Subject: 3 m optical cable for SFP+ ports

Hello,

We run data halls, and our technicians link switches and servers in neighbouring racks all day. We need an SFP+ active optical cable: a thin fibre cable, 3 m long (within 5%), with a transceiver plug fixed to each end, carrying 10 Gb/s both ways. We would take 100,000 cables a year.

The ports are standard, so SFF-8432 and SFF-8431 apply. The cage is 14.0 x 8.95 mm inside. The plug's body is 13.55 ±0.25 by 8.55 ±0.15 mm and reaches 47.5 ±0.2 mm from stop to nose. Its latch post is 2.65 mm wide, 0.40 to 0.75 high, and starts 2.45 to 2.65 from the stop. The card edge is 9.2 x 1.0 mm, 2.25 above the body's underside and 3.2 inside the nose; the underside is open, 11.9 wide, from 37.1 on. The head outside the port may be 14 mm wide, 2.1 above and 1.4 below the body.

Our racks are full, and no finger fits between plugs. Cables are swapped with the host running, with one hand and no tools, and unlatching may take 12.5 N at most. A 90 N tug on the cable must neither free a plug nor hurt the fibres. Because of the rack doors, nothing stiffer than the cable may reach more than 65 mm out from the port, even while it is being pulled.

The whole cable should weigh under 75 g and draw under 1.2 W at 3.3 V, both ends together. The case runs at 0 to 70 °C in the host's air. A full switch must still pass Class A emissions.

We aim for a works cost of 15 euros. The maker is a connector and cable house. It won't pay for side slides in the enclosure's tools, and it has one bench for aligning optics under power, so allow one such alignment per plug.

Regards,
Purchasing, network hardware

---

**What the port leaves open**

The port fixes most of the outside: body, post, card and the opening under the nose. What I can choose is how the plug lets go, how light reaches the fibres, and how a 90 N tug gets past them. Both ends are alike, so 100,000 cables mean 200,000 plugs.

The enclosure has to shield, carry heat and hold a latch post. Folded sheet would be cheap, but the post, the anchor's seat and the board's ledges would each become an extra piece. Milled aluminium could hold them all, but machine time on 400,000 shells a year does not fit 15 euros. I choose two hot-chamber zinc castings, plated with copper and nickel. A solid zinc body would weigh 13.55 x 8.55 x 47.5 mm x 6.6 g/cm³ = 36 g, or 73 g for two, which leaves only 2 g for the cable and all else under 75 g. So both halves are cored, to about 0.9 mm at the base's sides and 0.8 in the cover's roof under the label.

The tools must open straight. I part the shell 5.0 mm above the underside, make it widest there and draft it 1° each way. The base keeps a roofed nose, cored from below through the opening the host's connector needs anyway. The cover hooks a tongue under that roof, so two M1.6 x 5 screws, 11.5 mm from the stop, are enough.

**Letting go in a full row of plugs**

The cage has a sprung tab that catches the post, and something must push the tab off it. A swinging bail is the usual handle, but it needs finger room beside or below the plug, and here there is none. The handle must reach out along the cable and be pulled straight.

To turn that pull into a lift, I could put a rocker on a cross pin. The pin's bore would need a side slide in the casting tool, and the rocker adds pieces. Instead, one channel of 0.3 mm half-hard 304 sheet slides 3.0 mm along the head. Two tines from its floor lie flush beside the post. When the slider moves back, their toes ride 21° ramps cast in the base, which push them out by about 1.1 mm, and their heels lift the tab an estimated 0.3 mm past the 0.65 mm post. The tines are about 14 mm long, so the bending stress is 1.5 x 193,000 x 0.3 x 1.1 / 14² = 490 MPa, against a yield of 760.

Two springs return the slider. With 0.22 wire, a mean diameter of 1.68 and 13 coils, each has a rate of 73,000 x 0.22⁴ / (8 x 1.68³ x 13) = 0.35 N/mm. They are fitted 1.6 mm short of free length, so the pair gives 1.1 N at rest and 3.2 N pulled. At full stroke they are 4.8 mm long, still clear of solid.

At the end of the stroke a slot in the slider's floor meets a barb under the head, and further pull draws the plug. I allow 50 N for an impatient hand. The strips beside the slot then see 50 / (2 x 0.45 x 0.3) = 185 MPa.

The handle is a TPU loop moulded on the slider's tail, which is pierced and T-shaped so that the plastic keys into it. Two arms pass the boot and rise to a ribbed grip above the cable. The grip ends 54.3 mm from the stop, or 57.3 pulled.

**One alignment for two fibres**

Packaged laser and receiver barrels would each need aligning under power, which is one alignment too many. I put bare dies on the board instead, under one clear polycarbonate lens block that serves both channels. Light rises from the laser through a lens, turns at a 45° face and leaves through a second lens. The critical angle at an index of 1.57 is 39.6°, so the face reflects totally without a coating. The block is aligned once on the lit laser and glued.

The fibres could be glued straight to the block, but that would be a second delicate step. They are potted and polished in a glass-filled PPS ferrule on the cable. It plugs dry on two pegs of the block with 0.002 mm play, and a spring clip holds it there. These parts need tooling held to microns, far finer than ordinary moulding, and I accept that to save the alignment.

The board is 1.0 mm four-layer FR4. Its ground pads are the longest, then power, then signal, for plugging under power; the model doesn't show them yet. Edge notches on cast keys place it. A 2.0 mm silicone pad, squeezed by 0.4, carries heat from the two fast chips to the cover and presses the board on its ledges.

**Ninety newtons past the fibres**

The cable's aramid yarn is crimped between a brass ring and a brass sleeve, and the fibres run free through the sleeve's bore. A hexagon on the sleeve, 5 mm across flats, is keyed in both shells, so it takes twist as well as pull. The sleeve's weakest section, under the yarn grooves, sees 90 / (π/4 x (2.9² - 2.0²)) = 26 MPa. At the other end of the path, the post's root is 4.2 mm² and sees 21 MPa in shear.

The stop is on the cover and the post on the base, so their distance depends on how the halves meet. Two ribs of the cover, which also keep the springs down, end 0.05 mm from the base's bulkhead, so the stop cannot move nearer to the post by more than that. A slotted TPE boot spreads the bend where the cable leaves.

A stainless collar of 0.06 mm strip closes the radio gap, except for 5.9 mm at the latch. Its fingers measure 14.42 x 9.24 mm over the crests, so all four sides are squeezed in the 14.0 x 8.95 cage. The bulkhead shuts the board's room off from the slotted head.

**Making and assembly**

Collar, clip and slider are blanked from strip and formed; the boot is moulded round a core pin; the sleeve is turned from hexagon bar and the ring cut from tube. Pad and label are die-cut. Screws, chips, dies and cable are bought.

The lens block goes on the board first. Tab, boot and ring are threaded on the cable, the yarn is crimped, and the fibres are potted, polished and plugged in. Board and anchor go into the base together, card first, so the fibres stay straight. Then come slider, springs, cover with its pad, screws, collar and label.

**Against the brief**

- Length: met; the cable is cut for 3 m, with 0.15 m allowed either way.
- 10 Gb/s: to be tested.
- Port sizes: met, but for the post's place. The body is 13.55 x 8.55 (13.65 over a small ridge under the fingers) and 47.5 long. The post is drawn at 2.55. The ribs keep it above an estimated 2.49, plating included; the other way only the tightened screws hold the cover, and their 0.1 mm of play would just reach 2.65, with nothing left for casting errors. Ribs that also stop the cover moving back must be added before release. Card and opening are as given.
- Head: met, but for the grip's tilt. Slider and loop are 13.6 wide, and with the slider's 0.15 mm of side play they keep within 13.6 + 2 x 0.15 = 13.9 mm; at the full 14.0 that play would carry one side past the limit. The height is met at 1.15 above and 0.85 below, or about 1.0 below with the tines pushed out. The loop's grip, beyond the head, stands 1.8 above the body. I keep it that low because the slider can also rise by 0.15, and 1.8 + 0.15 = 1.95 mm. Its 0.3 mm of play over 9 mm of length can also tilt the grip's end some 1.5 mm further, past the 2.1 allowed, so that play must shrink; how far the soft loop sways is to be checked in a full row.
- Reach: not shown under load. It is 57.3 mm pulled, before the soft loop stretches; the stretch is to be measured against the 7.7 mm left.
- One hand, no tools: met. Swapping under power is to be tested.
- Unlatching at 12.5 N: not shown, as the estimate comes within a tenth of the limit. I estimate 5 to 9 N, but up to 11.6 N dry against a stiff cage tab. Springs of 0.25 mm wire would give 5.6 N pulled and bring that worst case to 14 N; the 0.22 mm wire gives 3.2 N, and 14 - (5.6 - 3.2) = 11.6 N. Shallower ramps would ease it too, but lift less in the same stroke. That pull, and whether the 1.1 N left at rest still brings a dry slider home, are to be tested on a stiff cage; if the pull is too high, the ramps must be shallower and the stroke longer.
- 90 N: the metal sections hold with a wide margin, as brass yields above 120 MPa and cast zinc shears at about 210; the crimp's grip is to be tested, and the fibres' strain as the yarn stretches worked out from the cable's data.
- Mass: about 64 g estimated, to be weighed.
- Power: 1.0 W budgeted for both ends, to be measured.
- 0 to 70 °C: to be tested.
- Emissions: to be tested. I estimate 4.5 N of finger force on each side, which is modest.
- Cost: not costed; that must be done before release. Cast shells, a one-piece release and the single alignment serve it.
- Tools and bench: met; the shells need no side slides, and each plug has one alignment under power. Whether the one bench keeps up with 200,000 a year is still to be worked out.

design.py (build123d, millimetres) builds the pieces and their assembly, and ends with product, the parts list, where each made piece names the folder of its shop programs. Its other words: bodies: what moves as one, the first standing still; joins: how the copies of a body hold; joints: a tree, each at 0 in the pose drawn; lifted: off the floor for this move; flexible: thin and springy; stops: copies that meet at the end of a range; followers: pushed along until they touch; springs: their two ends; cables: drawn only; order: each copy with the way it comes from, and how far; show: about six seconds of the product at work; set: formed after fitting; limbs: a latch, tab or flap that bends as part of its piece; yearly: how many are made in a year; spec: the ratings, loads, sizes and flows of such a product; tools: tool points with their payload.

FILE: design.py
"""SFP+ active optical cable, 10 Gb/s, 3 m: two like plugs on a coiled fibre cable."""
from math import atan, cos, degrees, radians, sin, tan

from build123d import *

# All pieces but board, screw and spring are drawn in the plug's frame: x from the stop to the nose, z from the underside.

# SFP+ module, SFF-8432
WIDTH, HEIGHT, NOSE = 13.55, 8.55, 47.5
OPEN_X, OPEN_W, OPEN_H = 37.1, 11.9, 5.6  # room for the host's connector, which sets the roof's height
POST_X, POST_L, POST_W, POST_H, POST_RAMP = 2.55, 2.6, 2.65, 0.65, 1.4  # latch post, in the middle of its 2.45 to 2.65 from the stop
CARD_Z, CARD_T, CARD_W, CARD_EDGE, CARD_BEVEL = 2.25, 1.0, 9.2, 44.3, 0.3
CARD_TOP = CARD_Z + CARD_T

# Shell
DRAFT, EDGE, CORNER, WALL, GAP = 1, 0.3, 0.5, 0.9, 0.1
SLOPE = tan(radians(DRAFT))
SEAM_Z, SEAM_X, SEAM_R = 5.0, 39.2, 0.8
NOSE_TOP, NOSE_LOW, NOSE_R, CHIN_X, BROW_L = 7.3, 1.0, 0.5, 40.5, 1.5
HEAD_X, HEAD_W, HEAD_LOW = -9.3, 12.7, -0.15
RAIL_W, RAIL_FOOT, RAIL_TOP = 0.8, 8.3, 9.05
BLOCK_W, BLOCK_TOP, BLOCK_ROOM = 9.9, 9.7, 10.8
ROOM_W, ROOF_Z = WIDTH - 2 * WALL, HEIGHT - WALL
BACK_X, HEAD_ROOM = -8.5, 7.7  # inside of the back wall and of the cover's block
SEAT_X, SEAT_W, WEB_L = (-7.0, -3.3), 6.3, 1.2  # the anchor's seat, and the web that takes the cable's pull
BULKHEAD_X = (-0.2, 1.0)  # shuts the board's room off from the head
KEEPER_X = (BACK_X + 4 * GAP, BULKHEAD_X[0] - GAP / 2)  # the cover's ribs over the springs
RIDGE_X, RIDGE_OUT = (1.4, 2.0), 0.05  # stops the collar's fingers before they take a set
LAP_W, LAP_H, LAP_Y = 0.7, 0.7, 5.45  # the cover's lips inside the seam
WELL_X, WELL_W, WELL_Z = (14.5, 36.1), 10.1, 0.8  # room under the board
KEY_XS, KEY_L, KEY_Y, KEY_TOP = (16.5, 32.0), 2.0, 4.9, 3.5  # keys in the board's notches
FOOT_XS, FOOT_L, FOOT_W, FOOT_Y = (20.0, 35.0), 1.6, 1.0, 5.3  # the cover's feet, which just clear the thickest board
TONGUE_L, TONGUE_W, TONGUE_Z, HOOK_Z = 1.5, 8.0, (6.35, 7.25), 7.4  # the cover's tongue, and the nose's roof over it
CRUSH_Y, CRUSH_W, CRUSH = 3.0, 0.6, 0.04  # ribs on the tongue that draw the seam tight
SCREW_X, SCREW_Y, SCREW_Z, SCREW_D, SCREW_L = 11.5, 3.75, 1.4, 1.6, 5
SCREW_HEAD_D, SCREW_HEAD_H, CLEAR_D, BOSS_D = 3.2, 1.3, 1.8, 3.2
TAP_D, TAP_DEPTH, DRILL_DEPTH = 1.25, 4.7, 5.25
LABEL_X, LABEL_L, LABEL_W, LABEL_R, LABEL_T = 24.0, 25.5, 11.6, 2.2, 0.1

# Slider and springs
SHEET, SHEET_R, STROKE = 0.3, 0.3, 3.0
SLIDER_X, SLIDER_W, SLIDER_LOW, SLIDER_TOP = (HEAD_X, -0.3), 13.6, -0.6, 9.5  # 13.9 wide with its side play, where 14 is allowed
HOOK_W, HOOK_H = 1.7, 1.0
STOP_X, STOP_Z, STOP_Y, WINDOW_Z = (-8.5, -7.9), 6.7, 5.5, 7.8  # lanced tabs, the slider's stop at rest
BARB_X, BARB_W, BARB_Z, BARB_LAND = (-6.5, -4.5), 1.2, -0.85, 0.5  # cast barb, the stop when pulled
TINE_ROOT, TINE_Y, ROOT_Y, TAPER_X = -8.5, (1.6, 2.55), 2.85, -1.2  # tines taper for an even strain
BLADE_W, WAY_W, WAY_X = 2.4, 1.5, (TINE_ROOT, BARB_X[1] + STROKE)  # the floor's blade, which snaps over the barb
JOG_X, JOG, HEEL_X, SHIN, TOE_Z, TOE_L = -0.9, 35, 4.8, 60, 1.4, 0.7  # the heel lifts the cage's tab, the toe rides the ramp
TOE_X = HEEL_X + (TOE_Z - SHEET / 2) / tan(radians(SHIN))
TRACK_Y, TRACK_Z, RAMP, RAMP_X, PIT_X, PIT_Z = (POST_W / 2, 2.8), 0.35, 21, 2.5, 6.7, 1.65  # the tines' tracks and ramps in the base
TAIL_X, TAIL_W, CROSS_L, CROSS_W = -13.6, 9.0, 1.2, 11.5  # tail and its cross bar
TAIL_HOLE_D, TAIL_HOLES = 1.5, [(-12.1, 2.8 * i) for i in (-1, 0, 1)]
SPRING_Y, SPRING_Z, SPRING_D, WIRE, SPRING_FREE, COILS = 4.2, 1.0, 1.9, 0.22, 9.4, 13
LUG_X, LUG_W, LUG_TOP, RELIEF = -0.7, SPRING_D, 1.9, 0.5
LUG_NOTCH, SPRING_L = LUG_X - SHEET_R - RELIEF, LUG_X - BACK_X

# EMI collar
FOIL, FOIL_R, SIDE_RECESS, RECESS = 0.06, 0.4, 0.1, 0.19
BAND_X = (3.9, 8.8)
CATCH_X, CATCH_Y, CATCH_H, CATCH_ROOM = (7.2, BAND_X[1]), 3.9, 1.0, 0.9  # ends turned up into pockets of the base
STUD_X, STUD_W, STUD_Y = (0.3, BAND_X[0] - GAP), 0.2, WIDTH / 2 - EDGE  # the cover's corners, which stand behind the band
FINGER_W, FINGER_PITCH, TOP_FINGERS, SIDE_FINGERS, LONG_SLOT = 1.55, 1.85, 7, 4, 1.2
LEG_Y = 2 * FINGER_PITCH - FINGER_W / 2  # two fingers on each leg underneath
FINGER_PATH = [(BAND_X[0], 0), (3.8, 0), (1.7, 0.49), (0.15, 0.07)]  # 14.42 x 9.24 over the crests, for the 14 x 8.95 of an SFF-8432 cage

# Pull tab
TAB_X, TAB_W, TAB_T, TAB_LOW, TAB_HIGH = (-54.3, -10.3), 13.6, 1.3, 0.4, 9.4  # the root lies low enough to run 0.4 clear of the boot
TAB_KNEES, TAB_BEND, TAB_R, ROOT_R = (-31.0, -18.6), 10.0, 2.5, 3.5
LOOP_X, ARM_W, LOOP_RS = (-41.0, -16.4), 1.8, (1.3, 4.5)
RIM, RIM_H, RIBS, RIB_X, RIB_PITCH, RIB_W, RIB_H, RIB_WAIST, RIB_STEP = 0.7, 0.3, 11, -47.3, 1.05, 0.55, 0.2, 7.0, 0.85

# Cable, boot and anchor
CABLE_D, AXIS_Z = 3.0, SEAM_Z
BOOT_D, BOOT_TIP_D, BOOT_TIP, BOOT_TAPER, BOOT_BLEND = 7.0, 4.3, -43.0, -27.0, 20
NECK_D, FLANGE_W, FLANGE_H, FLANGE_R, FLANGE_X = 5.4, 6.2, 7.0, 1.5, (BACK_X + GAP, SEAT_X[0] - GAP)
SLOTS, SLOT_X, SLOT_PITCH, SLOT_W, SLITS, SLIT_W, SLOT_WEB = 9, -24.5, 2.0, 0.8, 2, 0.4, 0.4  # the web is a share of the diameter
SLEEVE_X, SLEEVE_D, SLEEVE_BORE, HEX_AF, HEX_L = (-13.0, -4.25), 3.2, 2.0, 5.0, 1.5
HEX_X = (SLEEVE_X[1] - HEX_L, SLEEVE_X[1])
GRIP_XS, GRIP_W, GRIP_D = (-12.0, -10.5, -9.0), 0.5, 2.9  # grooves for the yarn
RING_X, RING_D, PINCH_D, PINCH_BORE, PINCH_STEP = (-16.1, HEX_X[0]), 4.0, 3.6, 2.7, 0.5  # as crimped, against the hexagon
BOOT_GRIP, BOOT_STEP = 3.8, 3.2  # bore, stretched over the ring, and its step against the ring's end
BOOT_BORE = [(FLANGE_X[1], BOOT_GRIP / 2), (RING_X[0], BOOT_GRIP / 2), (RING_X[0], BOOT_STEP / 2), (BOOT_TIP, CABLE_D / 2)]

# Board, thermal pad and optics
BOARD_X, BOARD_W, BOARD_R, CHIP_H = 14.0, 11.0, 0.5, 0.9
PAD_X, PAD_W, PAD_T, PAD_SQUEEZE = (26.4, 30.8), 8.5, 2.0, 0.4
PAD_Z = CARD_TOP + CHIP_H - PAD_SQUEEZE
LENS_X, LENS_W, LENS_H, OPTIC_DRAFT = (18.1, 24.5), 7.0, 3.65, 0.5
DIE_X, DIE_H, LIGHT_Y, LIGHT_Z = 20.8, 0.2, 0.75, 5.5
INDEX, FOCUS, LENSLET_H = 1.57, 0.6, 0.1  # each lens is a hyperboloid with a die or a fibre's end in its focus
VAULT_X, VAULT_W, VAULT_H = (19.6, 23.5), 4.6, DIE_H + FOCUS + LENSLET_H
DAM, GLUE_GAP = 0.4, 0.1  # the block stands on a dam round the vault, in a glue line that gives with heat
MIRROR_W, MIRROR_LOW, MIRROR_ROOM, PORT_W, PORT_H = 3.6, 5.15, 1.5, 3.0, 0.8
HOLDER_L, HOLDER_W, HOLDER_H, PEG_L = 3.6, 6.4, 2.5, 1.2
PEG_D, PEG_PLAY, PEG_PITCH = 0.7, 0.002, 4.6  # with the holder's face, the sizes of an MT ferrule and its pins, IEC 61754-5
FIBRE_D, FIBRE_BORE, FUNNEL_D, BORE_L, GLUE_WELL = 0.25, 0.126, 0.6, 1.0, 0.8  # coated fibre, and the bore for its 0.125 glass
HOLDER_X = LENS_X[0] - HOLDER_L
CLIP_T, CLIP_R, CLIP_HOOK, CLIP_GRIP, CLIP_LEAD, CLIP_FEET, FIBRE_GATE = 0.15, 0.6, 2.9, 0.04, 0.6, 5.4, (2.4, 1.7)

# Centre lines of the bent strips
FLOOR, SIDE, TOP = SLIDER_LOW + SHEET / 2, (SLIDER_W - SHEET) / 2, SLIDER_TOP - SHEET / 2
LIP = SIDE - HOOK_W + SHEET
CHANNEL_PATH = [(0, FLOOR), (SIDE, FLOOR), (SIDE, TOP), (LIP, TOP), (LIP, SLIDER_TOP - HOOK_H)]
STOP_PATH = [*CHANNEL_PATH[:2], (SIDE, STOP_Z), (STOP_Y, STOP_Z)]
TINE_PATH = [(TINE_ROOT, FLOOR), (JOG_X, FLOOR), (JOG_X - SLIDER_LOW / tan(radians(JOG)), SHEET / 2), (HEEL_X, SHEET / 2),
             (TOE_X, TOE_Z), (TOE_X + TOE_L, TOE_Z)]
LUG_PATH = [(TINE_ROOT, FLOOR), (LUG_X + SHEET / 2, FLOOR), (LUG_X + SHEET / 2, LUG_TOP)]
TAIL_PATH = [(HEAD_X, FLOOR), (HEAD_X - RELIEF, FLOOR), (HEAD_X - RELIEF - (TAB_LOW - FLOOR), TAB_LOW), (TAIL_X, TAB_LOW)]
INSET, BAND_Y = RECESS - FOIL / 2, WIDTH / 2 - SIDE_RECESS + FOIL / 2
BAND_PATH = [(0, HEIGHT - INSET), (BAND_Y, HEIGHT - INSET), (BAND_Y, INSET), (LEG_Y, INSET)]
CATCH_PATH = [*BAND_PATH[:3], (CATCH_Y, INSET), (CATCH_Y, CATCH_H)]
CLIP_BACK, CLIP_ARM, CLIP_FRONT = HOLDER_X - CLIP_T / 2, (LENS_W + CLIP_T) / 2, LENS_X[1] + CLIP_T / 2 - CLIP_GRIP
CLIP_PATH = [(CLIP_BACK, 0), (CLIP_BACK, CLIP_ARM), (CLIP_FRONT, CLIP_ARM), (CLIP_FRONT, CLIP_ARM - CLIP_HOOK)]
TAB_PATH = [(TAB_X[0] - 5, TAB_HIGH), (TAB_KNEES[0], TAB_HIGH), (TAB_KNEES[1], TAB_LOW), (TAB_X[1] + 5, TAB_LOW)]

LYING = Pos(X=CHIN_X) * Rot(Y=degrees(atan(-BARB_Z / (CHIN_X - BARB_X[1])))) * Pos(X=-CHIN_X)
PLUGS = [Rot(Z=-90) * LYING, Pos(165.5, -25.5) * Rot(Z=-81.5) * LYING]
COIL_CENTRE, COIL_R, COIL_TURNS, COIL_PITCH = (76.5, 155.5), 85.5, 5, 3.5

ENDS, SIDES, PAST = (1, 2), (-1, 1), 20  # cutters of open ends run PAST the piece
CUT, KEEP = Mode.SUBTRACT, Mode.INTERSECT
LOW, MID, HIGH = Align.MIN, Align.CENTER, Align.MAX


def pad(xs, width, z_from, z_to, y=0, r=0, end_r=0, taper=DRAFT, mode=Mode.ADD):
    """A rectangle between xs, extruded with draft from z_from to z_to; r rounds its corners, end_r its end; with y, one on each side."""
    with BuildPart() as block:
        with BuildSketch(Plane(((xs[0] + xs[1]) / 2, 0, z_from), (1, 0, 0), (0, 0, z_to - z_from))), Locations(*{(0, -y), (0, y)}):
            Rectangle(xs[1] - xs[0], width)
        extrude(amount=abs(z_to - z_from), taper=taper)
        if r:
            fillet(block.edges() - block.edges().filter_by(Plane.XY), r)
        if end_r:
            fillet(block.edges().filter_by_position(Axis.Z, z_to - 0.001, z_to + 0.001), end_r)
    add(block.part, mode=mode)


def across(face, ys, mode=Mode.ADD):
    """A side view (x, z), extruded between ys."""
    extrude(Plane.XZ.offset(-ys[0]).from_local_coords(face), ys[1] - ys[0], dir=(0, 1, 0), mode=mode)


def along(face, xs, mode=Mode.ADD):
    """An end view (y, z), extruded between xs."""
    extrude(Plane.YZ.offset(xs[0]).from_local_coords(face), xs[1] - xs[0], dir=(1, 0, 0), mode=mode)


def outline(*points):
    return Face(Wire.make_polygon(points))


def disc(d, z=AXIS_Z):
    return Face(Wire.make_circle(d / 2, Plane((0, z, 0))))


def hexagon(across_flats):
    """On the cable's axis, with two flats upright."""
    r = across_flats / 2 / cos(radians(30))
    return outline(*[(r * sin(radians(a)), AXIS_Z + r * cos(radians(a))) for a in range(0, 360, 60)])


def strip(path, t, r):
    """The section of a strip t thick, bent at the inner radius r along a centre line."""
    with BuildLine() as line:
        FilletPolyline(*path, radius=r + t / 2)
    edges = [line.wire().offset_2d(t / 2, side=side, closed=False) for side in (Side.LEFT, Side.RIGHT)]
    ends = [Edge.make_line(*[e.vertices().sort_by_distance(end)[0] for e in edges]) for end in (path[0], path[-1])]
    return Face(Wire([*edges[0].edges(), *edges[1].edges(), *ends]))


def shell_section(side_inset=0, inset=0, r=EDGE):
    """End view of the body, widest at the seam."""
    y, low, high = WIDTH / 2 - side_inset, inset, HEIGHT - inset
    right = [(y - SLOPE * (SEAM_Z - low), low), (y, SEAM_Z), (y - SLOPE * (high - SEAM_Z), high)]
    face = outline(*right, *[(-a, b) for a, b in right[::-1]])
    return face.fillet_2d(r, [v for v in face.vertices() if abs(v.Y - SEAM_Z) > 1]) if r else face


def collar_seat():
    """The recessed length of the body, with the ridge under the fingers' crests."""
    with BuildPart() as seat:
        along(shell_section(SIDE_RECESS, RECESS, FOIL_R), (-GAP, BAND_X[1] + GAP))
        along(shell_section(-RIDGE_OUT, 0, 2 * FOIL_R), RIDGE_X)
    return seat.part


def cable_way():
    """Half in each shell: the boot's neck, the crimp ring, the key for the anchor's hexagon, and the fibres' gate."""
    with BuildPart() as way_in:
        along(disc(NECK_D + GAP), (HEAD_X - PAST, BACK_X + GAP))
        along(disc(RING_D + 2 * GAP), (SEAT_X[0] - GAP, HEX_X[0]))
        along(hexagon(HEX_AF + GAP), (SEAT_X[0] + WEB_L, HEX_X[1] + GAP))
        along(disc(SLEEVE_BORE), (HEX_X[1], BULKHEAD_X[1] + GAP))
    return way_in.part


def base_hollow():
    """All that is cored from above."""
    with BuildPart() as hollow:
        pad((BACK_X - GAP, BULKHEAD_X[0] + GAP), BLOCK_ROOM, RAIL_FOOT, CARD_Z)
        pad((BULKHEAD_X[1], OPEN_X + 1), ROOM_W, SEAM_Z, CARD_Z, r=CORNER, end_r=EDGE)
        # under the board: room for parts and a way for the tracks
        pad(WELL_X, WELL_W, CARD_Z, WELL_Z, r=1, end_r=EDGE)
        pad((WELL_X[1] - 1, OPEN_X + 1), CARD_W - 1, CARD_Z, CARD_Z - 2 * GAP)
        # pocket for the boot's flange; the anchor's seat and the keys stay standing
        pad((BACK_X + GAP / 2, SEAT_X[0]), SEAT_W + GAP, CARD_Z, AXIS_Z - FLANGE_H / 2 - GAP / 2, taper=0)
        pad(SEAT_X, SEAT_W, CARD_Z, SEAM_Z, taper=0, mode=CUT)
        for x in KEY_XS:
            pad((x - KEY_L / 2, x + KEY_L / 2), 2, WELL_Z, KEY_TOP, y=KEY_Y + 1, r=BOARD_R, mode=CUT)
        add(cable_way())
    return hollow.part


def nose_room():
    """The host connector's room under the roof, with the recess for the cover's tongue."""
    lip = NOSE - BROW_L
    with BuildPart() as room:
        across(outline((OPEN_X, -1), (NOSE + PAST, -1), (NOSE + PAST, OPEN_H), (lip, OPEN_H), (SEAM_X + TONGUE_L + 1, HOOK_Z),
                       (OPEN_X + SLOPE * HOOK_Z, HOOK_Z)), (-WIDTH, WIDTH))
        y = OPEN_W / 2 + SLOPE * OPEN_H
        along(outline((-y, 0), (0, -2), (y, 0), (y - SLOPE * HEIGHT, HEIGHT), (SLOPE * HEIGHT - y, HEIGHT)), (OPEN_X, NOSE + PAST), KEEP)
    return room.part

def make_base():
    """Lower shell, with the roofed nose, the head's walls and the latch post."""
    step = SEAM_X + GAP
    with BuildSketch() as side:
        with BuildLine():
            Polyline((step + SLOPE * (HEIGHT - SEAM_Z), HEIGHT), (step, SEAM_Z), (0, SEAM_Z), (0, 0), (CHIN_X, 0))
            TangentArc((CHIN_X, 0), (NOSE - SLOPE * (SEAM_Z - NOSE_LOW), NOSE_LOW), tangent=(1, 0))
            nose = Polyline((NOSE - SLOPE * (SEAM_Z - NOSE_LOW), NOSE_LOW), (NOSE, SEAM_Z), (NOSE - SLOPE * (NOSE_TOP - SEAM_Z), NOSE_TOP))
            TangentArc((step + SLOPE * (HEIGHT - SEAM_Z), HEIGHT), nose @ 1, tangent=(1, 0))
        make_face()
        for corner, r in (((step, SEAM_Z), SEAM_R), ((NOSE, NOSE_LOW), SEAM_R), ((NOSE, NOSE_TOP), NOSE_R)):
            fillet(side.vertices().sort_by_distance(corner)[0], r)
    lower_seat = collar_seat().split(Plane.XY.offset(SEAM_Z), Keep.BOTTOM)
    with BuildPart() as base:
        for keep in (Keep.BOTTOM, Keep.TOP):
            with BuildPart() as half:
                along(shell_section(r=0), (BAND_X[1] + GAP, NOSE))
                across(side.face(), (-WIDTH, WIDTH), KEEP)
                split(bisect_by=Plane.XY.offset(SEAM_Z), keep=keep)
                flanks = half.edges().filter_by(lambda e: abs(e.center().Y) > ROOM_W / 2 and abs(e.center().Z - SEAM_Z) > GAP)
                fillet(flanks.filter_by(lambda e: e.center().X > CHIN_X or e.center().Z < GAP), EDGE)
        add(lower_seat)
        # head, with the rails for the slider's hooks
        pad((HEAD_X, 0), HEAD_W, SEAM_Z, HEAD_LOW)
        pad((HEAD_X, 0), HEAD_W, SEAM_Z, RAIL_TOP)
        fillet(base.faces().sort_by(Axis.Z)[-1].edges().filter_by(Axis.X) + base.faces().sort_by(Axis.Z)[0].edges().filter_by(Axis.X), EDGE)
        pad((HEAD_X - 1, 1), HEAD_W - 2 * RAIL_W, RAIL_TOP, RAIL_FOOT, mode=CUT)
        pad((HEAD_X - 1, 1), BLOCK_ROOM, RAIL_FOOT, SEAM_Z, mode=CUT)
        pad((HEAD_X - 1, STOP_X[1]), WIDTH, RAIL_TOP, STOP_Z - 2 * SHEET, taper=0, mode=CUT)
        add([base_hollow(), nose_room()], mode=CUT)
        # underside: slots for springs and lugs, tracks and ramps for the tines, pockets for the collar, barb and latch post
        pad((BACK_X, BULKHEAD_X[0]), SPRING_D + 2 * GAP, HEAD_LOW, CARD_Z, y=SPRING_Y, taper=0, mode=CUT)
        pad((LUG_X, GAP), SPRING_D + 2 * GAP, HEAD_LOW, RECESS, y=SPRING_Y, taper=0, mode=CUT)
        pad((HEAD_X - 1, GAP), 1, HEAD_LOW, TRACK_Z, y=TRACK_Y[1], taper=0, mode=CUT)
        track = outline((HEAD_X - 1, -1), (PIT_X, -1), (PIT_X, PIT_Z),
                        (RAMP_X + (PIT_Z - TRACK_Z) / tan(radians(RAMP)), PIT_Z), (RAMP_X, TRACK_Z), (HEAD_X - 1, TRACK_Z))
        across(track, TRACK_Y, CUT)
        across(track, (-TRACK_Y[1], -TRACK_Y[0]), CUT)
        pad((CATCH_X[0] - GAP, CATCH_X[1] + GAP), CATCH_ROOM, 0, CATCH_H + 3 * GAP, y=CATCH_Y - 2 * GAP, mode=CUT)
        pad((-WALL, BAND_X[1] + GAP), POST_W, RECESS, 0, taper=0)
        across(outline((BARB_X[0], HEAD_LOW), (BARB_X[1] - BARB_LAND, BARB_Z), (BARB_X[1], BARB_Z), (BARB_X[1], HEAD_LOW)), (-BARB_W / 2, BARB_W / 2))
        with BuildPart() as post:
            with BuildSketch():
                Polygon((POST_X, -POST_W / 2), (POST_X + POST_L, -EDGE), (POST_X + POST_L, EDGE), (POST_X, POST_W / 2), align=None)
            extrude(amount=-POST_H)
            chamfer(post.faces().sort_by(Axis.Z)[0].edges().sort_by(Axis.X)[-1], POST_H - GAP, POST_RAMP, reference=post.faces().sort_by(Axis.X)[-1])
        with Locations(Plane.XY.rotated((180, 0, 0))), Locations(*[(SCREW_X, s * SCREW_Y) for s in SIDES]):
            CounterBoreHole(CLEAR_D / 2, SCREW_HEAD_D / 2 + GAP, SCREW_Z, CARD_Z)
    return base.part

def cover_hollow():
    """All that is cored from below."""
    with BuildPart() as hollow:
        pad((BULKHEAD_X[1], SEAM_X - WALL), 2 * LAP_Y - LAP_W, SEAM_Z, ROOF_Z, r=CORNER, end_r=EDGE)
        pad((BACK_X, -WALL), HEAD_ROOM, SEAM_Z, BLOCK_TOP - WALL, end_r=EDGE)
        pad((OPEN_X, SEAM_X + PAST), OPEN_W, SEAM_Z, OPEN_H, taper=0)
        pad(SEAT_X, BLOCK_W, BLOCK_TOP - WALL, SEAM_Z, mode=CUT)
        add(cable_way())
    return hollow.part


def cover_side():
    """Side view of the cover's body."""
    side = outline((GAP, SEAM_Z), (SEAM_X, SEAM_Z), (SEAM_X - SLOPE * (HEIGHT - SEAM_Z), HEIGHT), (GAP + SLOPE * (HEIGHT - SEAM_Z), HEIGHT))
    side = side.fillet_2d(SEAM_R, [side.vertices().sort_by_distance((SEAM_X, SEAM_Z))[0]])
    return side.fillet_2d(EDGE / 2, [side.vertices().sort_by_distance((SEAM_X, HEIGHT))[0]])


def make_cover(holes=True):
    """Upper shell: hooks under the nose, drops between the slider's lips, and shuts in anchor, springs and board."""
    with BuildPart() as cover:
        along(shell_section(), (BAND_X[1] + GAP, SEAM_X))
        add(collar_seat())
        pad(STUD_X, STUD_W, HEIGHT - RECESS - FOIL_R, HEIGHT, y=STUD_Y)
        across(cover_side(), (-WIDTH, WIDTH), KEEP)
        pad((HEAD_X, SLOPE * (BLOCK_TOP - SEAM_Z)), BLOCK_W, SEAM_Z, BLOCK_TOP, r=CORNER)
        fillet(cover.faces().sort_by(Axis.Z)[-1].edges(), EDGE)
        pad((-WALL, WALL), BLOCK_W - 2 * GAP, SEAM_Z, HEIGHT - RECESS)
        pad((LABEL_X - LABEL_L / 2 - GAP, LABEL_X + LABEL_L / 2 + GAP), LABEL_W + 2 * GAP, HEIGHT, HEIGHT - LABEL_T, r=1, taper=0, mode=CUT)
        add(cover_hollow(), mode=CUT)
        # ribs that keep the springs down and, butting on the base's bulkhead, set the stop to the post; lips that lap the seam
        rib = (BLOCK_W - HEAD_ROOM) / 2
        pad(KEEPER_X, rib, SEAM_Z, SPRING_Z + SPRING_D / 2 + GAP, y=(BLOCK_W - rib) / 2, r=EDGE, taper=0)
        pad((BULKHEAD_X[1] + CORNER, OPEN_X - GAP), LAP_W, SEAM_Z, SEAM_Z - LAP_H, y=LAP_Y)
        # feet, the thermal pad's bridge, and the wall over the board
        for x in FOOT_XS:
            pad((x - FOOT_L / 2, x + FOOT_L / 2), FOOT_W, ROOF_Z, CARD_TOP + GAP, y=FOOT_Y)
        pad(PAD_X, ROOM_W, ROOF_Z, PAD_Z + PAD_T)
        pad((WELL_X[1], OPEN_X), ROOM_W + GAP, ROOF_Z, SEAM_Z)
        pad((WELL_X[1] + GAP / 2, OPEN_X - GAP / 2), BOARD_W, SEAM_Z, CARD_TOP + 2 * GAP)
        # tongue, with its crush ribs
        pad((SEAM_X - WALL / 2, SEAM_X + TONGUE_L), TONGUE_W, *TONGUE_Z, taper=0)
        crush = outline((SEAM_X - WALL / 2, TONGUE_Z[1]), (SEAM_X + TONGUE_L, TONGUE_Z[1]), (SEAM_X + TONGUE_L / 2, HOOK_Z + CRUSH), (SEAM_X - WALL / 2, HOOK_Z + CRUSH))
        for s in SIDES:
            across(crush, (s * CRUSH_Y - CRUSH_W / 2, s * CRUSH_Y + CRUSH_W / 2))
        # screw bosses, which run into the skirts
        with BuildSketch(Plane((SCREW_X, 0, ROOF_Z), z_dir=(0, 0, -1))):
            with GridLocations(0, 2 * SCREW_Y, 1, 2):
                Circle(BOSS_D / 2 + GAP)
        extrude(amount=ROOF_Z - CARD_Z, taper=DRAFT)
        if holes:
            with Locations(*[Location((SCREW_X, s * SCREW_Y, CARD_Z), (180, 0, 0)) for s in SIDES]):
                CounterBoreHole(TAP_D / 2, SCREW_D / 2, TAP_DEPTH, DRILL_DEPTH)
    return cover.part


def make_slider():
    """Pulled back, its tines ride down the base's ramps and lift the cage's tab off the post."""
    lug_y = (SPRING_Y - LUG_W / 2, SPRING_Y + LUG_W / 2)
    with BuildPart() as slider:
        along(strip(CHANNEL_PATH, SHEET, SHEET_R), SLIDER_X)
        pad(STOP_X, SLIDER_W + 1, STOP_Z - SHEET_R - SHEET / 2, WINDOW_Z, taper=0, mode=CUT)
        along(strip(STOP_PATH, SHEET, SHEET_R), STOP_X)
        # the floor parts into blade, tines and spring lugs, and ends behind in the pull tab's tail
        extrude(outline((TINE_ROOT, BLADE_W / 2), (0, BLADE_W / 2), (0, lug_y[1] + RELIEF), (LUG_NOTCH, lug_y[1] + RELIEF), (LUG_NOTCH, lug_y[0]),
                        (TINE_ROOT, lug_y[0])), 1, both=True, mode=CUT)
        across(strip(LUG_PATH, SHEET, SHEET_R), lug_y)
        across(strip(TINE_PATH, SHEET, SHEET_R), TINE_Y)
        extrude(Pos(Z=FLOOR) * outline((TINE_ROOT, TINE_Y[1]), (TAPER_X, TINE_Y[1]), (TINE_ROOT, ROOT_Y)), SHEET / 2, both=True)
        across(strip(TAIL_PATH, SHEET, SHEET_R), (0, TAIL_W / 2))
        mirror(about=Plane.XZ)
        pad((TAIL_X, TAIL_X + CROSS_L), CROSS_W, TAB_LOW - SHEET / 2, TAB_LOW + SHEET / 2, taper=0)
        with Locations(*TAIL_HOLES):
            Hole(TAIL_HOLE_D / 2)
        pad(WAY_X, WAY_W, 0, -1, r=SHEET / 2, taper=0, mode=CUT)
    return slider.part


def finger_places(count):
    return [(i - (count - 1) / 2) * FINGER_PITCH for i in range(count)]


def make_collar():
    """Sprung open and let into the shell's recess; its fingers press on the cage."""
    with BuildPart() as finger:
        across(strip(FINGER_PATH, FOIL, FOIL_R), (-FINGER_W / 2, FINGER_W / 2))
    with BuildPart() as collar:
        along(strip(BAND_PATH, FOIL, FOIL_R), BAND_X)
        pad((CATCH_X[0] - RELIEF, BAND_X[1]), 2 * (CATCH_Y + 2 * FOIL_R), 0, CATCH_H, taper=0, mode=CUT)
        along(strip(CATCH_PATH, FOIL, FOIL_R), CATCH_X)
        with Locations(*[Location((0, BAND_Y, HEIGHT / 2 + z), (-90, 0, 0)) for z in finger_places(SIDE_FINGERS)],
                       *[Location((0, y, INSET), (180, 0, 0)) for y in finger_places(TOP_FINGERS) if y > LEG_Y]):
            add(finger.part)
        mirror(about=Plane.XZ)
        with Locations(*[(0, y, HEIGHT - INSET) for y in finger_places(TOP_FINGERS)]):
            add(finger.part)
        pad((BAND_X[0], BAND_X[0] + LONG_SLOT), FINGER_PITCH - FINGER_W, HEIGHT, SEAM_Z, y=FINGER_PITCH / 2, taper=0, mode=CUT)
    return collar.part


def make_pull_tab():
    """A loop that rises from under the boot to a grip over the cable."""
    top = TAB_HIGH + TAB_T / 2
    with BuildPart() as tab:
        with BuildSketch(Plane.XY.offset(-1)) as plan:
            for xs, width, radii, mode in ((TAB_X, TAB_W, (TAB_R, ROOT_R), Mode.ADD), (LOOP_X, TAB_W - 2 * ARM_W, LOOP_RS, CUT)):
                with Locations((xs[0], 0)):
                    Rectangle(xs[1] - xs[0], width, align=(LOW, MID), mode=mode)
                for x, r in zip(xs, radii):
                    fillet(plan.vertices().filter_by_position(Axis.X, x - GAP, x + GAP), r)
        extrude(amount=top + 2)
        rise = outline((TAB_X[0] - GAP, top + RIM_H), (TAB_X[0] - GAP, top), (LOOP_X[0] - 2 * EDGE, top))
        across((strip(TAB_PATH, TAB_T, TAB_BEND) + rise).face(), (-TAB_W, TAB_W), KEEP)
        upright = [f for f in tab.faces() if abs(f.normal_at().Z) < 1e-6]
        fillet([e for e in tab.edges() if sum(e in f.edges() for f in upright) == 1], EDGE)
        # the grip: its rim rises toward the end, its ribs are shortest in the middle
        pad((TAB_X[0] + RIM, LOOP_X[0] + TAB_R), TAB_W - 2 * RIM, top + RIM_H, top, r=TAB_R - RIM, taper=0, mode=CUT)
        for i in range(-(RIBS // 2), RIBS // 2 + 1):
            x = RIB_X + i * RIB_PITCH
            pad((x - RIB_W / 2, x + RIB_W / 2), RIB_WAIST + abs(i) * RIB_STEP, top, top + RIB_H, r=RIB_W / 3, taper=15)
        add(make_slider(), mode=CUT)
    return tab.part


def make_boot():
    with BuildPart() as boot:
        with BuildSketch(Plane.YZ.offset(FLANGE_X[0])), Locations((0, AXIS_Z)):
            RectangleRounded(FLANGE_W, FLANGE_H, FLANGE_R)
            Circle(BOOT_GRIP / 2, mode=CUT)
        extrude(amount=FLANGE_X[1] - FLANGE_X[0])
        with BuildSketch(Plane.XY.offset(AXIS_Z)) as half:
            Polygon(*BOOT_BORE[::-1], (FLANGE_X[1], NECK_D / 2), (HEAD_X - GAP, NECK_D / 2), (HEAD_X - GAP, BOOT_D / 2),
                    (BOOT_TAPER, BOOT_D / 2), (BOOT_TIP, BOOT_TIP_D / 2), align=None)
            fillet(half.vertices().sort_by_distance((BOOT_TAPER, BOOT_D / 2))[0], BOOT_BLEND)
            fillet(half.vertices().sort_by_distance((BOOT_TIP, BOOT_TIP_D / 2))[0], EDGE)
        revolve(axis=Axis((0, 0, AXIS_Z), (1, 0, 0)))
        # pairs of slots, crossed in turn, so that the tip bends most
        for i in range(SLOTS):
            x = SLOT_X - i * SLOT_PITCH
            d = BOOT_D - (BOOT_D - BOOT_TIP_D) * max(BOOT_TAPER - x, 0) / (BOOT_TAPER - BOOT_TIP)
            with Locations(Location((x, 0, AXIS_Z), (90 * (i % 2), 0, 0))), GridLocations(0, BOOT_D + SLOT_WEB * d, 1, 2):
                Box(SLIT_W if i < SLITS else SLOT_W, BOOT_D, 2 * BOOT_D, mode=CUT)
    return boot.part


def make_sleeve():
    """Its hexagon takes the cable's pull and twist from the crimped yarn to the shell; the fibres slide freely in its bore."""
    with BuildPart() as sleeve:
        along(disc(SLEEVE_D), SLEEVE_X)
        along(hexagon(HEX_AF), HEX_X)
        along(disc(SLEEVE_BORE), SLEEVE_X, CUT)
        for x in GRIP_XS:
            along(disc(SLEEVE_D) - disc(GRIP_D), (x, x + GRIP_W), CUT)
    return sleeve.part


def make_crimp_ring():
    """As crimped: on the yarn over the sleeve, and behind it on the jacket."""
    step = SLEEVE_X[0] - PINCH_STEP
    with BuildPart() as ring:
        with BuildSketch(Plane.XY.offset(AXIS_Z)):
            Polygon(*[(x, d / 2) for x, d in ((RING_X[0], PINCH_BORE), (step, PINCH_BORE), (SLEEVE_X[0], SLEEVE_D), (RING_X[1], SLEEVE_D),
                                              (RING_X[1], RING_D), (SLEEVE_X[0], RING_D), (step, PINCH_D), (RING_X[0], PINCH_D))], align=None)
        revolve(axis=Axis((0, 0, AXIS_Z), (1, 0, 0)))
    return ring.part


def board_outline():
    """In the board's own frame: x as in the plug, underside at z = 0."""
    with BuildSketch() as plan:
        with Locations((BOARD_X, 0)):
            Rectangle(OPEN_X - BOARD_X, BOARD_W, align=(LOW, MID))
            Rectangle(CARD_EDGE - BOARD_X, CARD_W, align=(LOW, MID))
        with Locations(*[(x, s * (KEY_Y + 1)) for x in KEY_XS for s in SIDES]):
            Rectangle(KEY_L + 2 * GAP, 2 + GAP, mode=CUT)
        fillet([v for v in plan.vertices() if abs(v.Y) < BOARD_W / 2 - GAP or v.X == BOARD_X], BOARD_R)
    return plan.face()


def make_board():
    with BuildPart() as board:
        extrude(board_outline(), CARD_T)
        for z, inward in ((0, 1), (CARD_T, -1)):
            across(outline((CARD_EDGE - CARD_BEVEL, z), (CARD_EDGE, z), (CARD_EDGE, z + inward * CARD_BEVEL)), (-CARD_W, CARD_W), CUT)
    return board.part

def make_lens_block():
    """Turns the light between dies and fibres; aligned on the lit laser, then glued."""
    top, vault = CARD_TOP + LENS_H, CARD_TOP + VAULT_H
    with BuildPart() as lens:
        pad((LENS_X[0] - 1, LENS_X[1]), LENS_W, CARD_TOP + GLUE_GAP, top, r=CLIP_R, taper=OPTIC_DRAFT)
        split(bisect_by=Plane.YZ.offset(LENS_X[0]))
        across(outline((LENS_X[1] - CLIP_LEAD, top), (LENS_X[1], top), (LENS_X[1], top - CLIP_LEAD)), (-LENS_W, LENS_W), CUT)
        pad((VAULT_X[0] - DAM, VAULT_X[1] + DAM), VAULT_W + 2 * DAM, CARD_TOP + GLUE_GAP, CARD_TOP, r=CORNER + DAM)
        pad(VAULT_X, VAULT_W, CARD_TOP, vault, r=CORNER, end_r=EDGE, mode=CUT)
        # 45 degree mirror over the dies, a lens on each side of it for each fibre, and the holder's pegs
        across(outline((DIE_X + LIGHT_Z - top, top), (DIE_X + LIGHT_Z - MIRROR_LOW, MIRROR_LOW),
                       (DIE_X + MIRROR_ROOM, MIRROR_LOW), (DIE_X + MIRROR_ROOM + GAP, top)), (-MIRROR_W / 2, MIRROR_W / 2), CUT)
        pad((LENS_X[0], LENS_X[0] + FOCUS + LENSLET_H), PORT_W, LIGHT_Z - PORT_H / 2, LIGHT_Z + PORT_H / 2, taper=0, mode=CUT)
        with BuildPart(mode=Mode.PRIVATE) as lenslet:
            with BuildSketch(Plane.XZ):
                with BuildLine():
                    rays = [Vector(sin(a), cos(a)) * FOCUS * (INDEX - 1) / (INDEX * cos(a) - 1) for a in map(radians, range(0, 30, 5))]
                    Spline(*rays)
                    Polyline(rays[-1], (0, rays[-1].Y), rays[0])
                make_face()
            revolve(axis=Axis.Z)
        with Locations(*[(DIE_X, s * LIGHT_Y, CARD_TOP + DIE_H) for s in SIDES],
                       *[Location((LENS_X[0], s * LIGHT_Y, LIGHT_Z), (0, 90, 0)) for s in SIDES]):
            add(lenslet.part)
        with BuildSketch(Plane((LENS_X[0], 0, LIGHT_Z), (0, 1, 0), (-1, 0, 0))), GridLocations(PEG_PITCH, 0, 2, 1):
            Circle((PEG_D - PEG_PLAY) / 2)
        extrude(amount=PEG_L)
        chamfer(lens.edges().group_by(Axis.X)[0], GAP)
    return lens.part


def make_fibre_holder():
    """A ferrule: the fibres are glued in from behind and polished flush with its face; it then plugs dry on the pegs."""
    face = Plane.YZ.offset(LENS_X[0]).shift_origin((LENS_X[0], 0, LIGHT_Z))
    with BuildPart() as holder:
        with BuildSketch(face):
            Rectangle(HOLDER_W, HOLDER_H)
        extrude(amount=-HOLDER_L, taper=OPTIC_DRAFT)
        fillet(holder.faces().sort_by(Axis.X)[0].edges(), EDGE)
        with BuildSketch(face.offset(-HOLDER_L)):
            SlotCenterToCenter(2 * LIGHT_Y, GLUE_WELL)
        extrude(amount=HOLDER_L - BORE_L, taper=DRAFT, mode=CUT)
        with Locations(face), GridLocations(PEG_PITCH, 0, 2, 1):
            Hole(PEG_D / 2)
        with Locations(-face.offset(-BORE_L)), GridLocations(2 * LIGHT_Y, 0, 2, 1):
            CounterSinkHole(FIBRE_BORE / 2, FUNNEL_D / 2, BORE_L, 60)
    return holder.part


def make_holder_clip():
    """Its hooks spring on the lens block's far end and draw the holder home; its feet keep it off the fibres."""
    low = LIGHT_Z - HOLDER_H / 2
    with BuildPart() as clip:
        extrude(strip(CLIP_PATH, CLIP_T, CLIP_R).moved(Pos(Z=low)), HOLDER_H, dir=(0, 0, 1))
        mirror(about=Plane.XZ)
        pad((HOLDER_X - CLIP_T, HOLDER_X), CLIP_FEET, low, CARD_TOP, taper=0)
        pad((HOLDER_X - 1, HOLDER_X + 1), FIBRE_GATE[0], CARD_TOP, low + FIBRE_GATE[1], taper=0, mode=CUT)
    return clip.part


def make_thermal_pad():
    """Stuck in the cover and squeezed on the two fast chips, it holds a board of any thickness down on the base's ledges."""
    with BuildPart() as sheet:
        pad(PAD_X, PAD_W, PAD_Z, PAD_Z + PAD_T, r=CORNER, taper=0)
    return sheet.part


def make_label():
    with BuildPart() as label:
        pad((LABEL_X - LABEL_L / 2, LABEL_X + LABEL_L / 2), LABEL_W, HEIGHT - LABEL_T, HEIGHT, r=LABEL_R, taper=0)
    return label.part

def make_spring():
    with BuildPart() as spring:
        Cylinder(SPRING_D / 2, SPRING_L, align=(MID, MID, LOW))
        Hole(SPRING_D / 2 - WIRE)
    return spring.part


def make_screw():
    with BuildPart() as screw:
        Cylinder(SCREW_HEAD_D / 2, SCREW_HEAD_H, align=(MID, MID, LOW))
        fillet(screw.edges().sort_by(Axis.Z)[-1], 0.75)
        Cylinder(SCREW_D / 2, SCREW_L, align=(MID, MID, HIGH))
        with BuildSketch(Plane.XY.offset(SCREW_HEAD_H)):
            Rectangle(1.6, 0.4)
            Rectangle(0.4, 1.6)
        extrude(amount=-0.8, mode=CUT)
    return screw.part


def in_plugs(piece, *places):
    """The copies of a piece in both plugs."""
    return [plug * place * piece for plug in PLUGS for place in places or [Location()]]


def at(n, *point):
    """A point of plug n, in the product's frame."""
    return list((PLUGS[n - 1] * Pos(*point)).position)


def way(n, *direction):
    return list(Vector(at(n, *direction)) - PLUGS[n - 1].position)


def cable_run():
    """From one anchor clockwise inward round the coil, then out over the turns to the other."""
    run = [(at(1, x, 0, AXIS_Z), way(1, -1, 0, 0)) for x in (SLEEVE_X[0], BOOT_TIP - 5)]
    turns = [(180 - a, COIL_R - COIL_PITCH * a / 360, CABLE_D / 2) for a in range(0, 360 * COIL_TURNS + 1, 45)]
    turns += [(135, COIL_R - 16, 1.5 * CABLE_D), (90, COIL_R - 11, 1.5 * CABLE_D), (50, COIL_R - 2, 1.5 * CABLE_D)]
    run += [([COIL_CENTRE[0] + r * cos(radians(a)), COIL_CENTRE[1] + r * sin(radians(a)), z], [sin(radians(a)), -cos(radians(a)), 0]) for a, r, z in turns]
    run += [([173, 125, CABLE_D], [0, -1, 0]), ([165, 55, AXIS_Z], [-0.1, -1, 0])]
    run += [(at(2, x, 0, AXIS_Z), way(2, 1, 0, 0)) for x in (BOOT_TIP, SLEEVE_X[0])]
    return [["shells", *stop] for stop in run]


def steps(n):
    """The order of assembly of plug n."""
    def put(*names, comes=(0, 0, 1), travel=15):
        return {"put": [f"{name}-{n}" if name[-1].isalpha() else name for name in names], "from": way(n, *comes), "travel": travel}

    def swung(x, z, angle):
        return {"at": at(n, x, 0, z), "axis": way(n, 0, 1, 0), "angle": angle}

    back = (-1, 0, 0)
    return [
        # tab, boot and ring are threaded on the cable first; the fibres are potted and polished after the crimp
        {"group": f"anchor {n}", "steps": [put("Anchor sleeve"), put("Crimp ring", comes=back), put("Boot", comes=back, travel=40)]},
        {"group": f"optics {n}", "steps": [put("Board"), put("Lens block"), put("Fibre holder", comes=back), put("Holder clip")]},
        # the tab is moulded on the slider in its tool
        {"group": f"release {n}", "steps": [put("Latch slider"), put("Pull tab", comes=back)]},
        {"group": f"lid {n}", "steps": [put("Cover"), put("Thermal pad", comes=(0, 0, -1))]},
        put("Base"),
        # optics and anchor go in as one, card first, so that the fibres between them stay straight
        {"put": [f"@optics {n}", f"@anchor {n}"], "turn": swung(CARD_EDGE, CARD_Z, 4), "path": [way(n, 0, 0, 0.6), way(n, -6, 0, 0), way(n, 0, 0, 15)]},
        # the slider's lugs pass under the back wall and rise into their slots; its hooks then run on the rails
        {"put": [f"@release {n}"], "path": [way(n, GAP - SPRING_L, 0, 0), way(n, 0, 0, HEAD_LOW - LUG_TOP - GAP), way(n, -20, 0, 0)]},
        put(*pair("Return spring", n)),
        {"put": [f"@lid {n}"], "turn": swung(SEAM_X, HOOK_Z, 10), "path": [way(n, -1.6, 0, 0), way(n, 0, 0, 15)]},
        put(*pair("Screw", n), comes=(0, 0, -1)), {"put": [f"EMI collar-{n}"], "in_place": "opened"}, put("Label")]


def pair(name, n):
    return [f"{name}-{2 * n - 1}", f"{name}-{2 * n}"]


if __name__ == "__main__":
    assembly = Compound(children=[
        *in_plugs(make_base()),  # Base
        *in_plugs(make_cover()),  # Cover
        *in_plugs(make_collar()),  # EMI collar
        *in_plugs(make_slider()),  # Latch slider
        *in_plugs(make_pull_tab()),  # Pull tab
        *in_plugs(make_spring(), *[Location((BACK_X, s * SPRING_Y, SPRING_Z), (0, 90, 0)) for s in SIDES]),  # Return spring
        *in_plugs(make_screw(), *[Location((SCREW_X, s * SCREW_Y, SCREW_Z), (180, 0, 0)) for s in SIDES]),  # Screw
        *in_plugs(make_boot()),  # Boot
        *in_plugs(make_sleeve()),  # Anchor sleeve
        *in_plugs(make_crimp_ring()),  # Crimp ring
        *in_plugs(make_board(), Pos(Z=CARD_Z)),  # Board
        *in_plugs(make_lens_block()),  # Lens block
        *in_plugs(make_fibre_holder()),  # Fibre holder
        *in_plugs(make_holder_clip()),  # Holder clip
        *in_plugs(make_thermal_pad()),  # Thermal pad
        *in_plugs(make_label()),  # Label
    ])

JOINS = [("Pull tab", "Latch slider", "overmould"), ("EMI collar", "Base", "snap"), ("Label", "Cover", "glue"),
         ("Crimp ring", "Anchor sleeve", "crimp"), ("Lens block", "Board", "glue"), ("Thermal pad", "Cover", "glue"),
         ("Holder clip", "Lens block", "clamp"), ("Boot", "Crimp ring", "press")]
TINES = {"left tine": (TINE_Y[0] - GAP, ROOT_Y + GAP), "right tine": (-ROOT_Y - GAP, GAP - TINE_Y[0])}
# the tines bend at every pull, the blade only once, as its end passes over the barb
LEAVES = [*[(name, ys, 5) for name, ys in TINES.items()], ("blade", (-BLADE_W / 2 - GAP, BLADE_W / 2 + GAP), 4.6)]
product = {
    "name": "SFP+ active optical cable, 10 Gb/s, 3 m",
    "yearly": 100000,
    "pieces": {
        "Base": {"folder": "base", "material": "zinc", "finish": "nickel"},
        "Cover": {"folder": "cover", "material": "zinc", "finish": "nickel"},
        "EMI collar": {"folder": "emi_collar", "material": "stainless spring steel 301", "finish": "stainless steel", "flexible": True},
        "Latch slider": {"folder": "latch_slider", "material": "stainless steel 304", "temper": "half hard", "finish": "stainless steel"},
        "Pull tab": {"folder": "pull_tab", "material": "TPU", "finish": "black plastic"},
        "Return spring": {"folder": "return_spring", "material": "stainless spring steel 301", "finish": "stainless steel"},
        "Screw": {"bought": f"ISO7045 M{SCREW_D}x{SCREW_L}"},  # with a locking patch on its thread
        "Boot": {"folder": "boot", "material": "TPE", "finish": "black plastic"},
        "Anchor sleeve": {"folder": "anchor_sleeve", "material": "brass C360", "finish": "brass"},
        "Crimp ring": {"folder": "crimp_ring", "material": "brass C260", "finish": "brass", "set": True},
        "Board": {"folder": "board", "material": "FR4", "finish": "green plastic"},
        "Lens block": {"folder": "lens_block", "material": "PC", "finish": "clear"},
        "Fibre holder": {"folder": "fibre_holder", "material": "PPS-GF40", "finish": "black plastic"},
        "Holder clip": {"folder": "holder_clip", "material": "stainless spring steel 301", "finish": "stainless steel", "flexible": True},
        "Thermal pad": {"folder": "thermal_pad", "material": "silicone", "finish": "grey rubber"},  # soft and ceramic-filled
        "Label": {"folder": "label", "material": "PET", "finish": "white plastic"},
    },
    "bodies": {"shells": ["Base-1"], **{f"slider {n}": [f"Latch slider-{n}", f"Pull tab-{n}"] for n in ENDS}},
    "joins": [[f"{a}-{n}", f"{b}-{n}", how] for n in ENDS for a, b, how in JOINS],
    "joints": [{"name": f"release {n}", "type": "slide", "on": "shells", "moves": f"slider {n}", "at": at(n, HEAD_X / 2, 0, AXIS_Z),
                "axis": way(n, -1, 0, 0), "range": [0, STROKE], "lifted": True} for n in ENDS],
    "stops": [{"joint": f"release {n}", "at": end, "between": [part, f"Base-{n}"]}
              for n in ENDS for end, part in ((0, f"Latch slider-{n}"), (STROKE, f"blade {n}"))],
    "limbs": [{"name": f"{name} {n}", "of": f"Latch slider-{n}", "box": [[TINE_ROOT + GAP, ys[0], -1], [BAND_X[1], ys[1], 2]],
               "at": at(n, TINE_ROOT + GAP, sum(ys) / 2, FLOOR), "axis": way(n, 0, 1, 0), "range": [0, bend]} for n in ENDS for name, ys, bend in LEAVES],
    "followers": [{"joint": f"{name} {n}", "between": [f"{name} {n}", f"Base-{n}"], "toward": -1} for n in ENDS for name in TINES],
    "springs": [{"copy": copy, "from": ["shells", at(n, BACK_X, s * SPRING_Y, SPRING_Z)], "to": [f"slider {n}", at(n, LUG_X, s * SPRING_Y, SPRING_Z)]}
                for n in ENDS for s, copy in zip(SIDES, pair("Return spring", n))],
    "cables": [{"d": CABLE_D, "finish": "#a6d6cc plastic", "through": cable_run()},
               *[{"d": FIBRE_D, "finish": "#a6d6cc plastic",
                  "through": [["shells", at(n, x, s * y, z), way(n, 1, 0, 0)] for x, y, z in
                              ((SLEEVE_X[0], FIBRE_D, AXIS_Z), (BULKHEAD_X[1], FIBRE_D, AXIS_Z), (HOLDER_X, LIGHT_Y, LIGHT_Z), (LENS_X[0] - BORE_L, LIGHT_Y, LIGHT_Z))]}
                 for n in ENDS for s in SIDES]],
    "order": steps(1) + steps(2),
    "show": [{"move": {f"release {n}": end}, "seconds": 1.5} for n in ENDS for end in (STROKE, 0)],
    "spec": {"mates": [[f"Base-{n}", "SFP module"] for n in ENDS],
             "swap": {"pull": way(1, -1, 0, 0), "grip": "Pull tab-1", "release": "release 1", "tools": False},
             "work": [{"drive": "release 1", "by": "finger", "out": "left tine 1", "travel": 3.5}],
             # SFF-8432 asks 90 N on the latch and 12.5 N to draw the plug; the anchor takes the same 90 N, the slider's barb a hand's 50 N
             "loads": [{"on": "Base-1", "newtons": 90, "way": way(1, 1, 0, 0), "at": at(1, POST_X, 0, -POST_H / 2)},
                       {"on": "Anchor sleeve-1", "newtons": 90, "way": way(1, -1, 0, 0), "at": at(1, SLEEVE_X[0], 0, AXIS_Z)},
                       {"joint": "release 1", "newtons": 50},
                       {"on": "Pull tab-1", "newtons": 12.5, "way": way(1, -1, 0, 0), "at": at(1, RIB_X, 0, TAB_HIGH)}],
             "volts": 3.3, "watts": 1.0},  # both plugs together
}
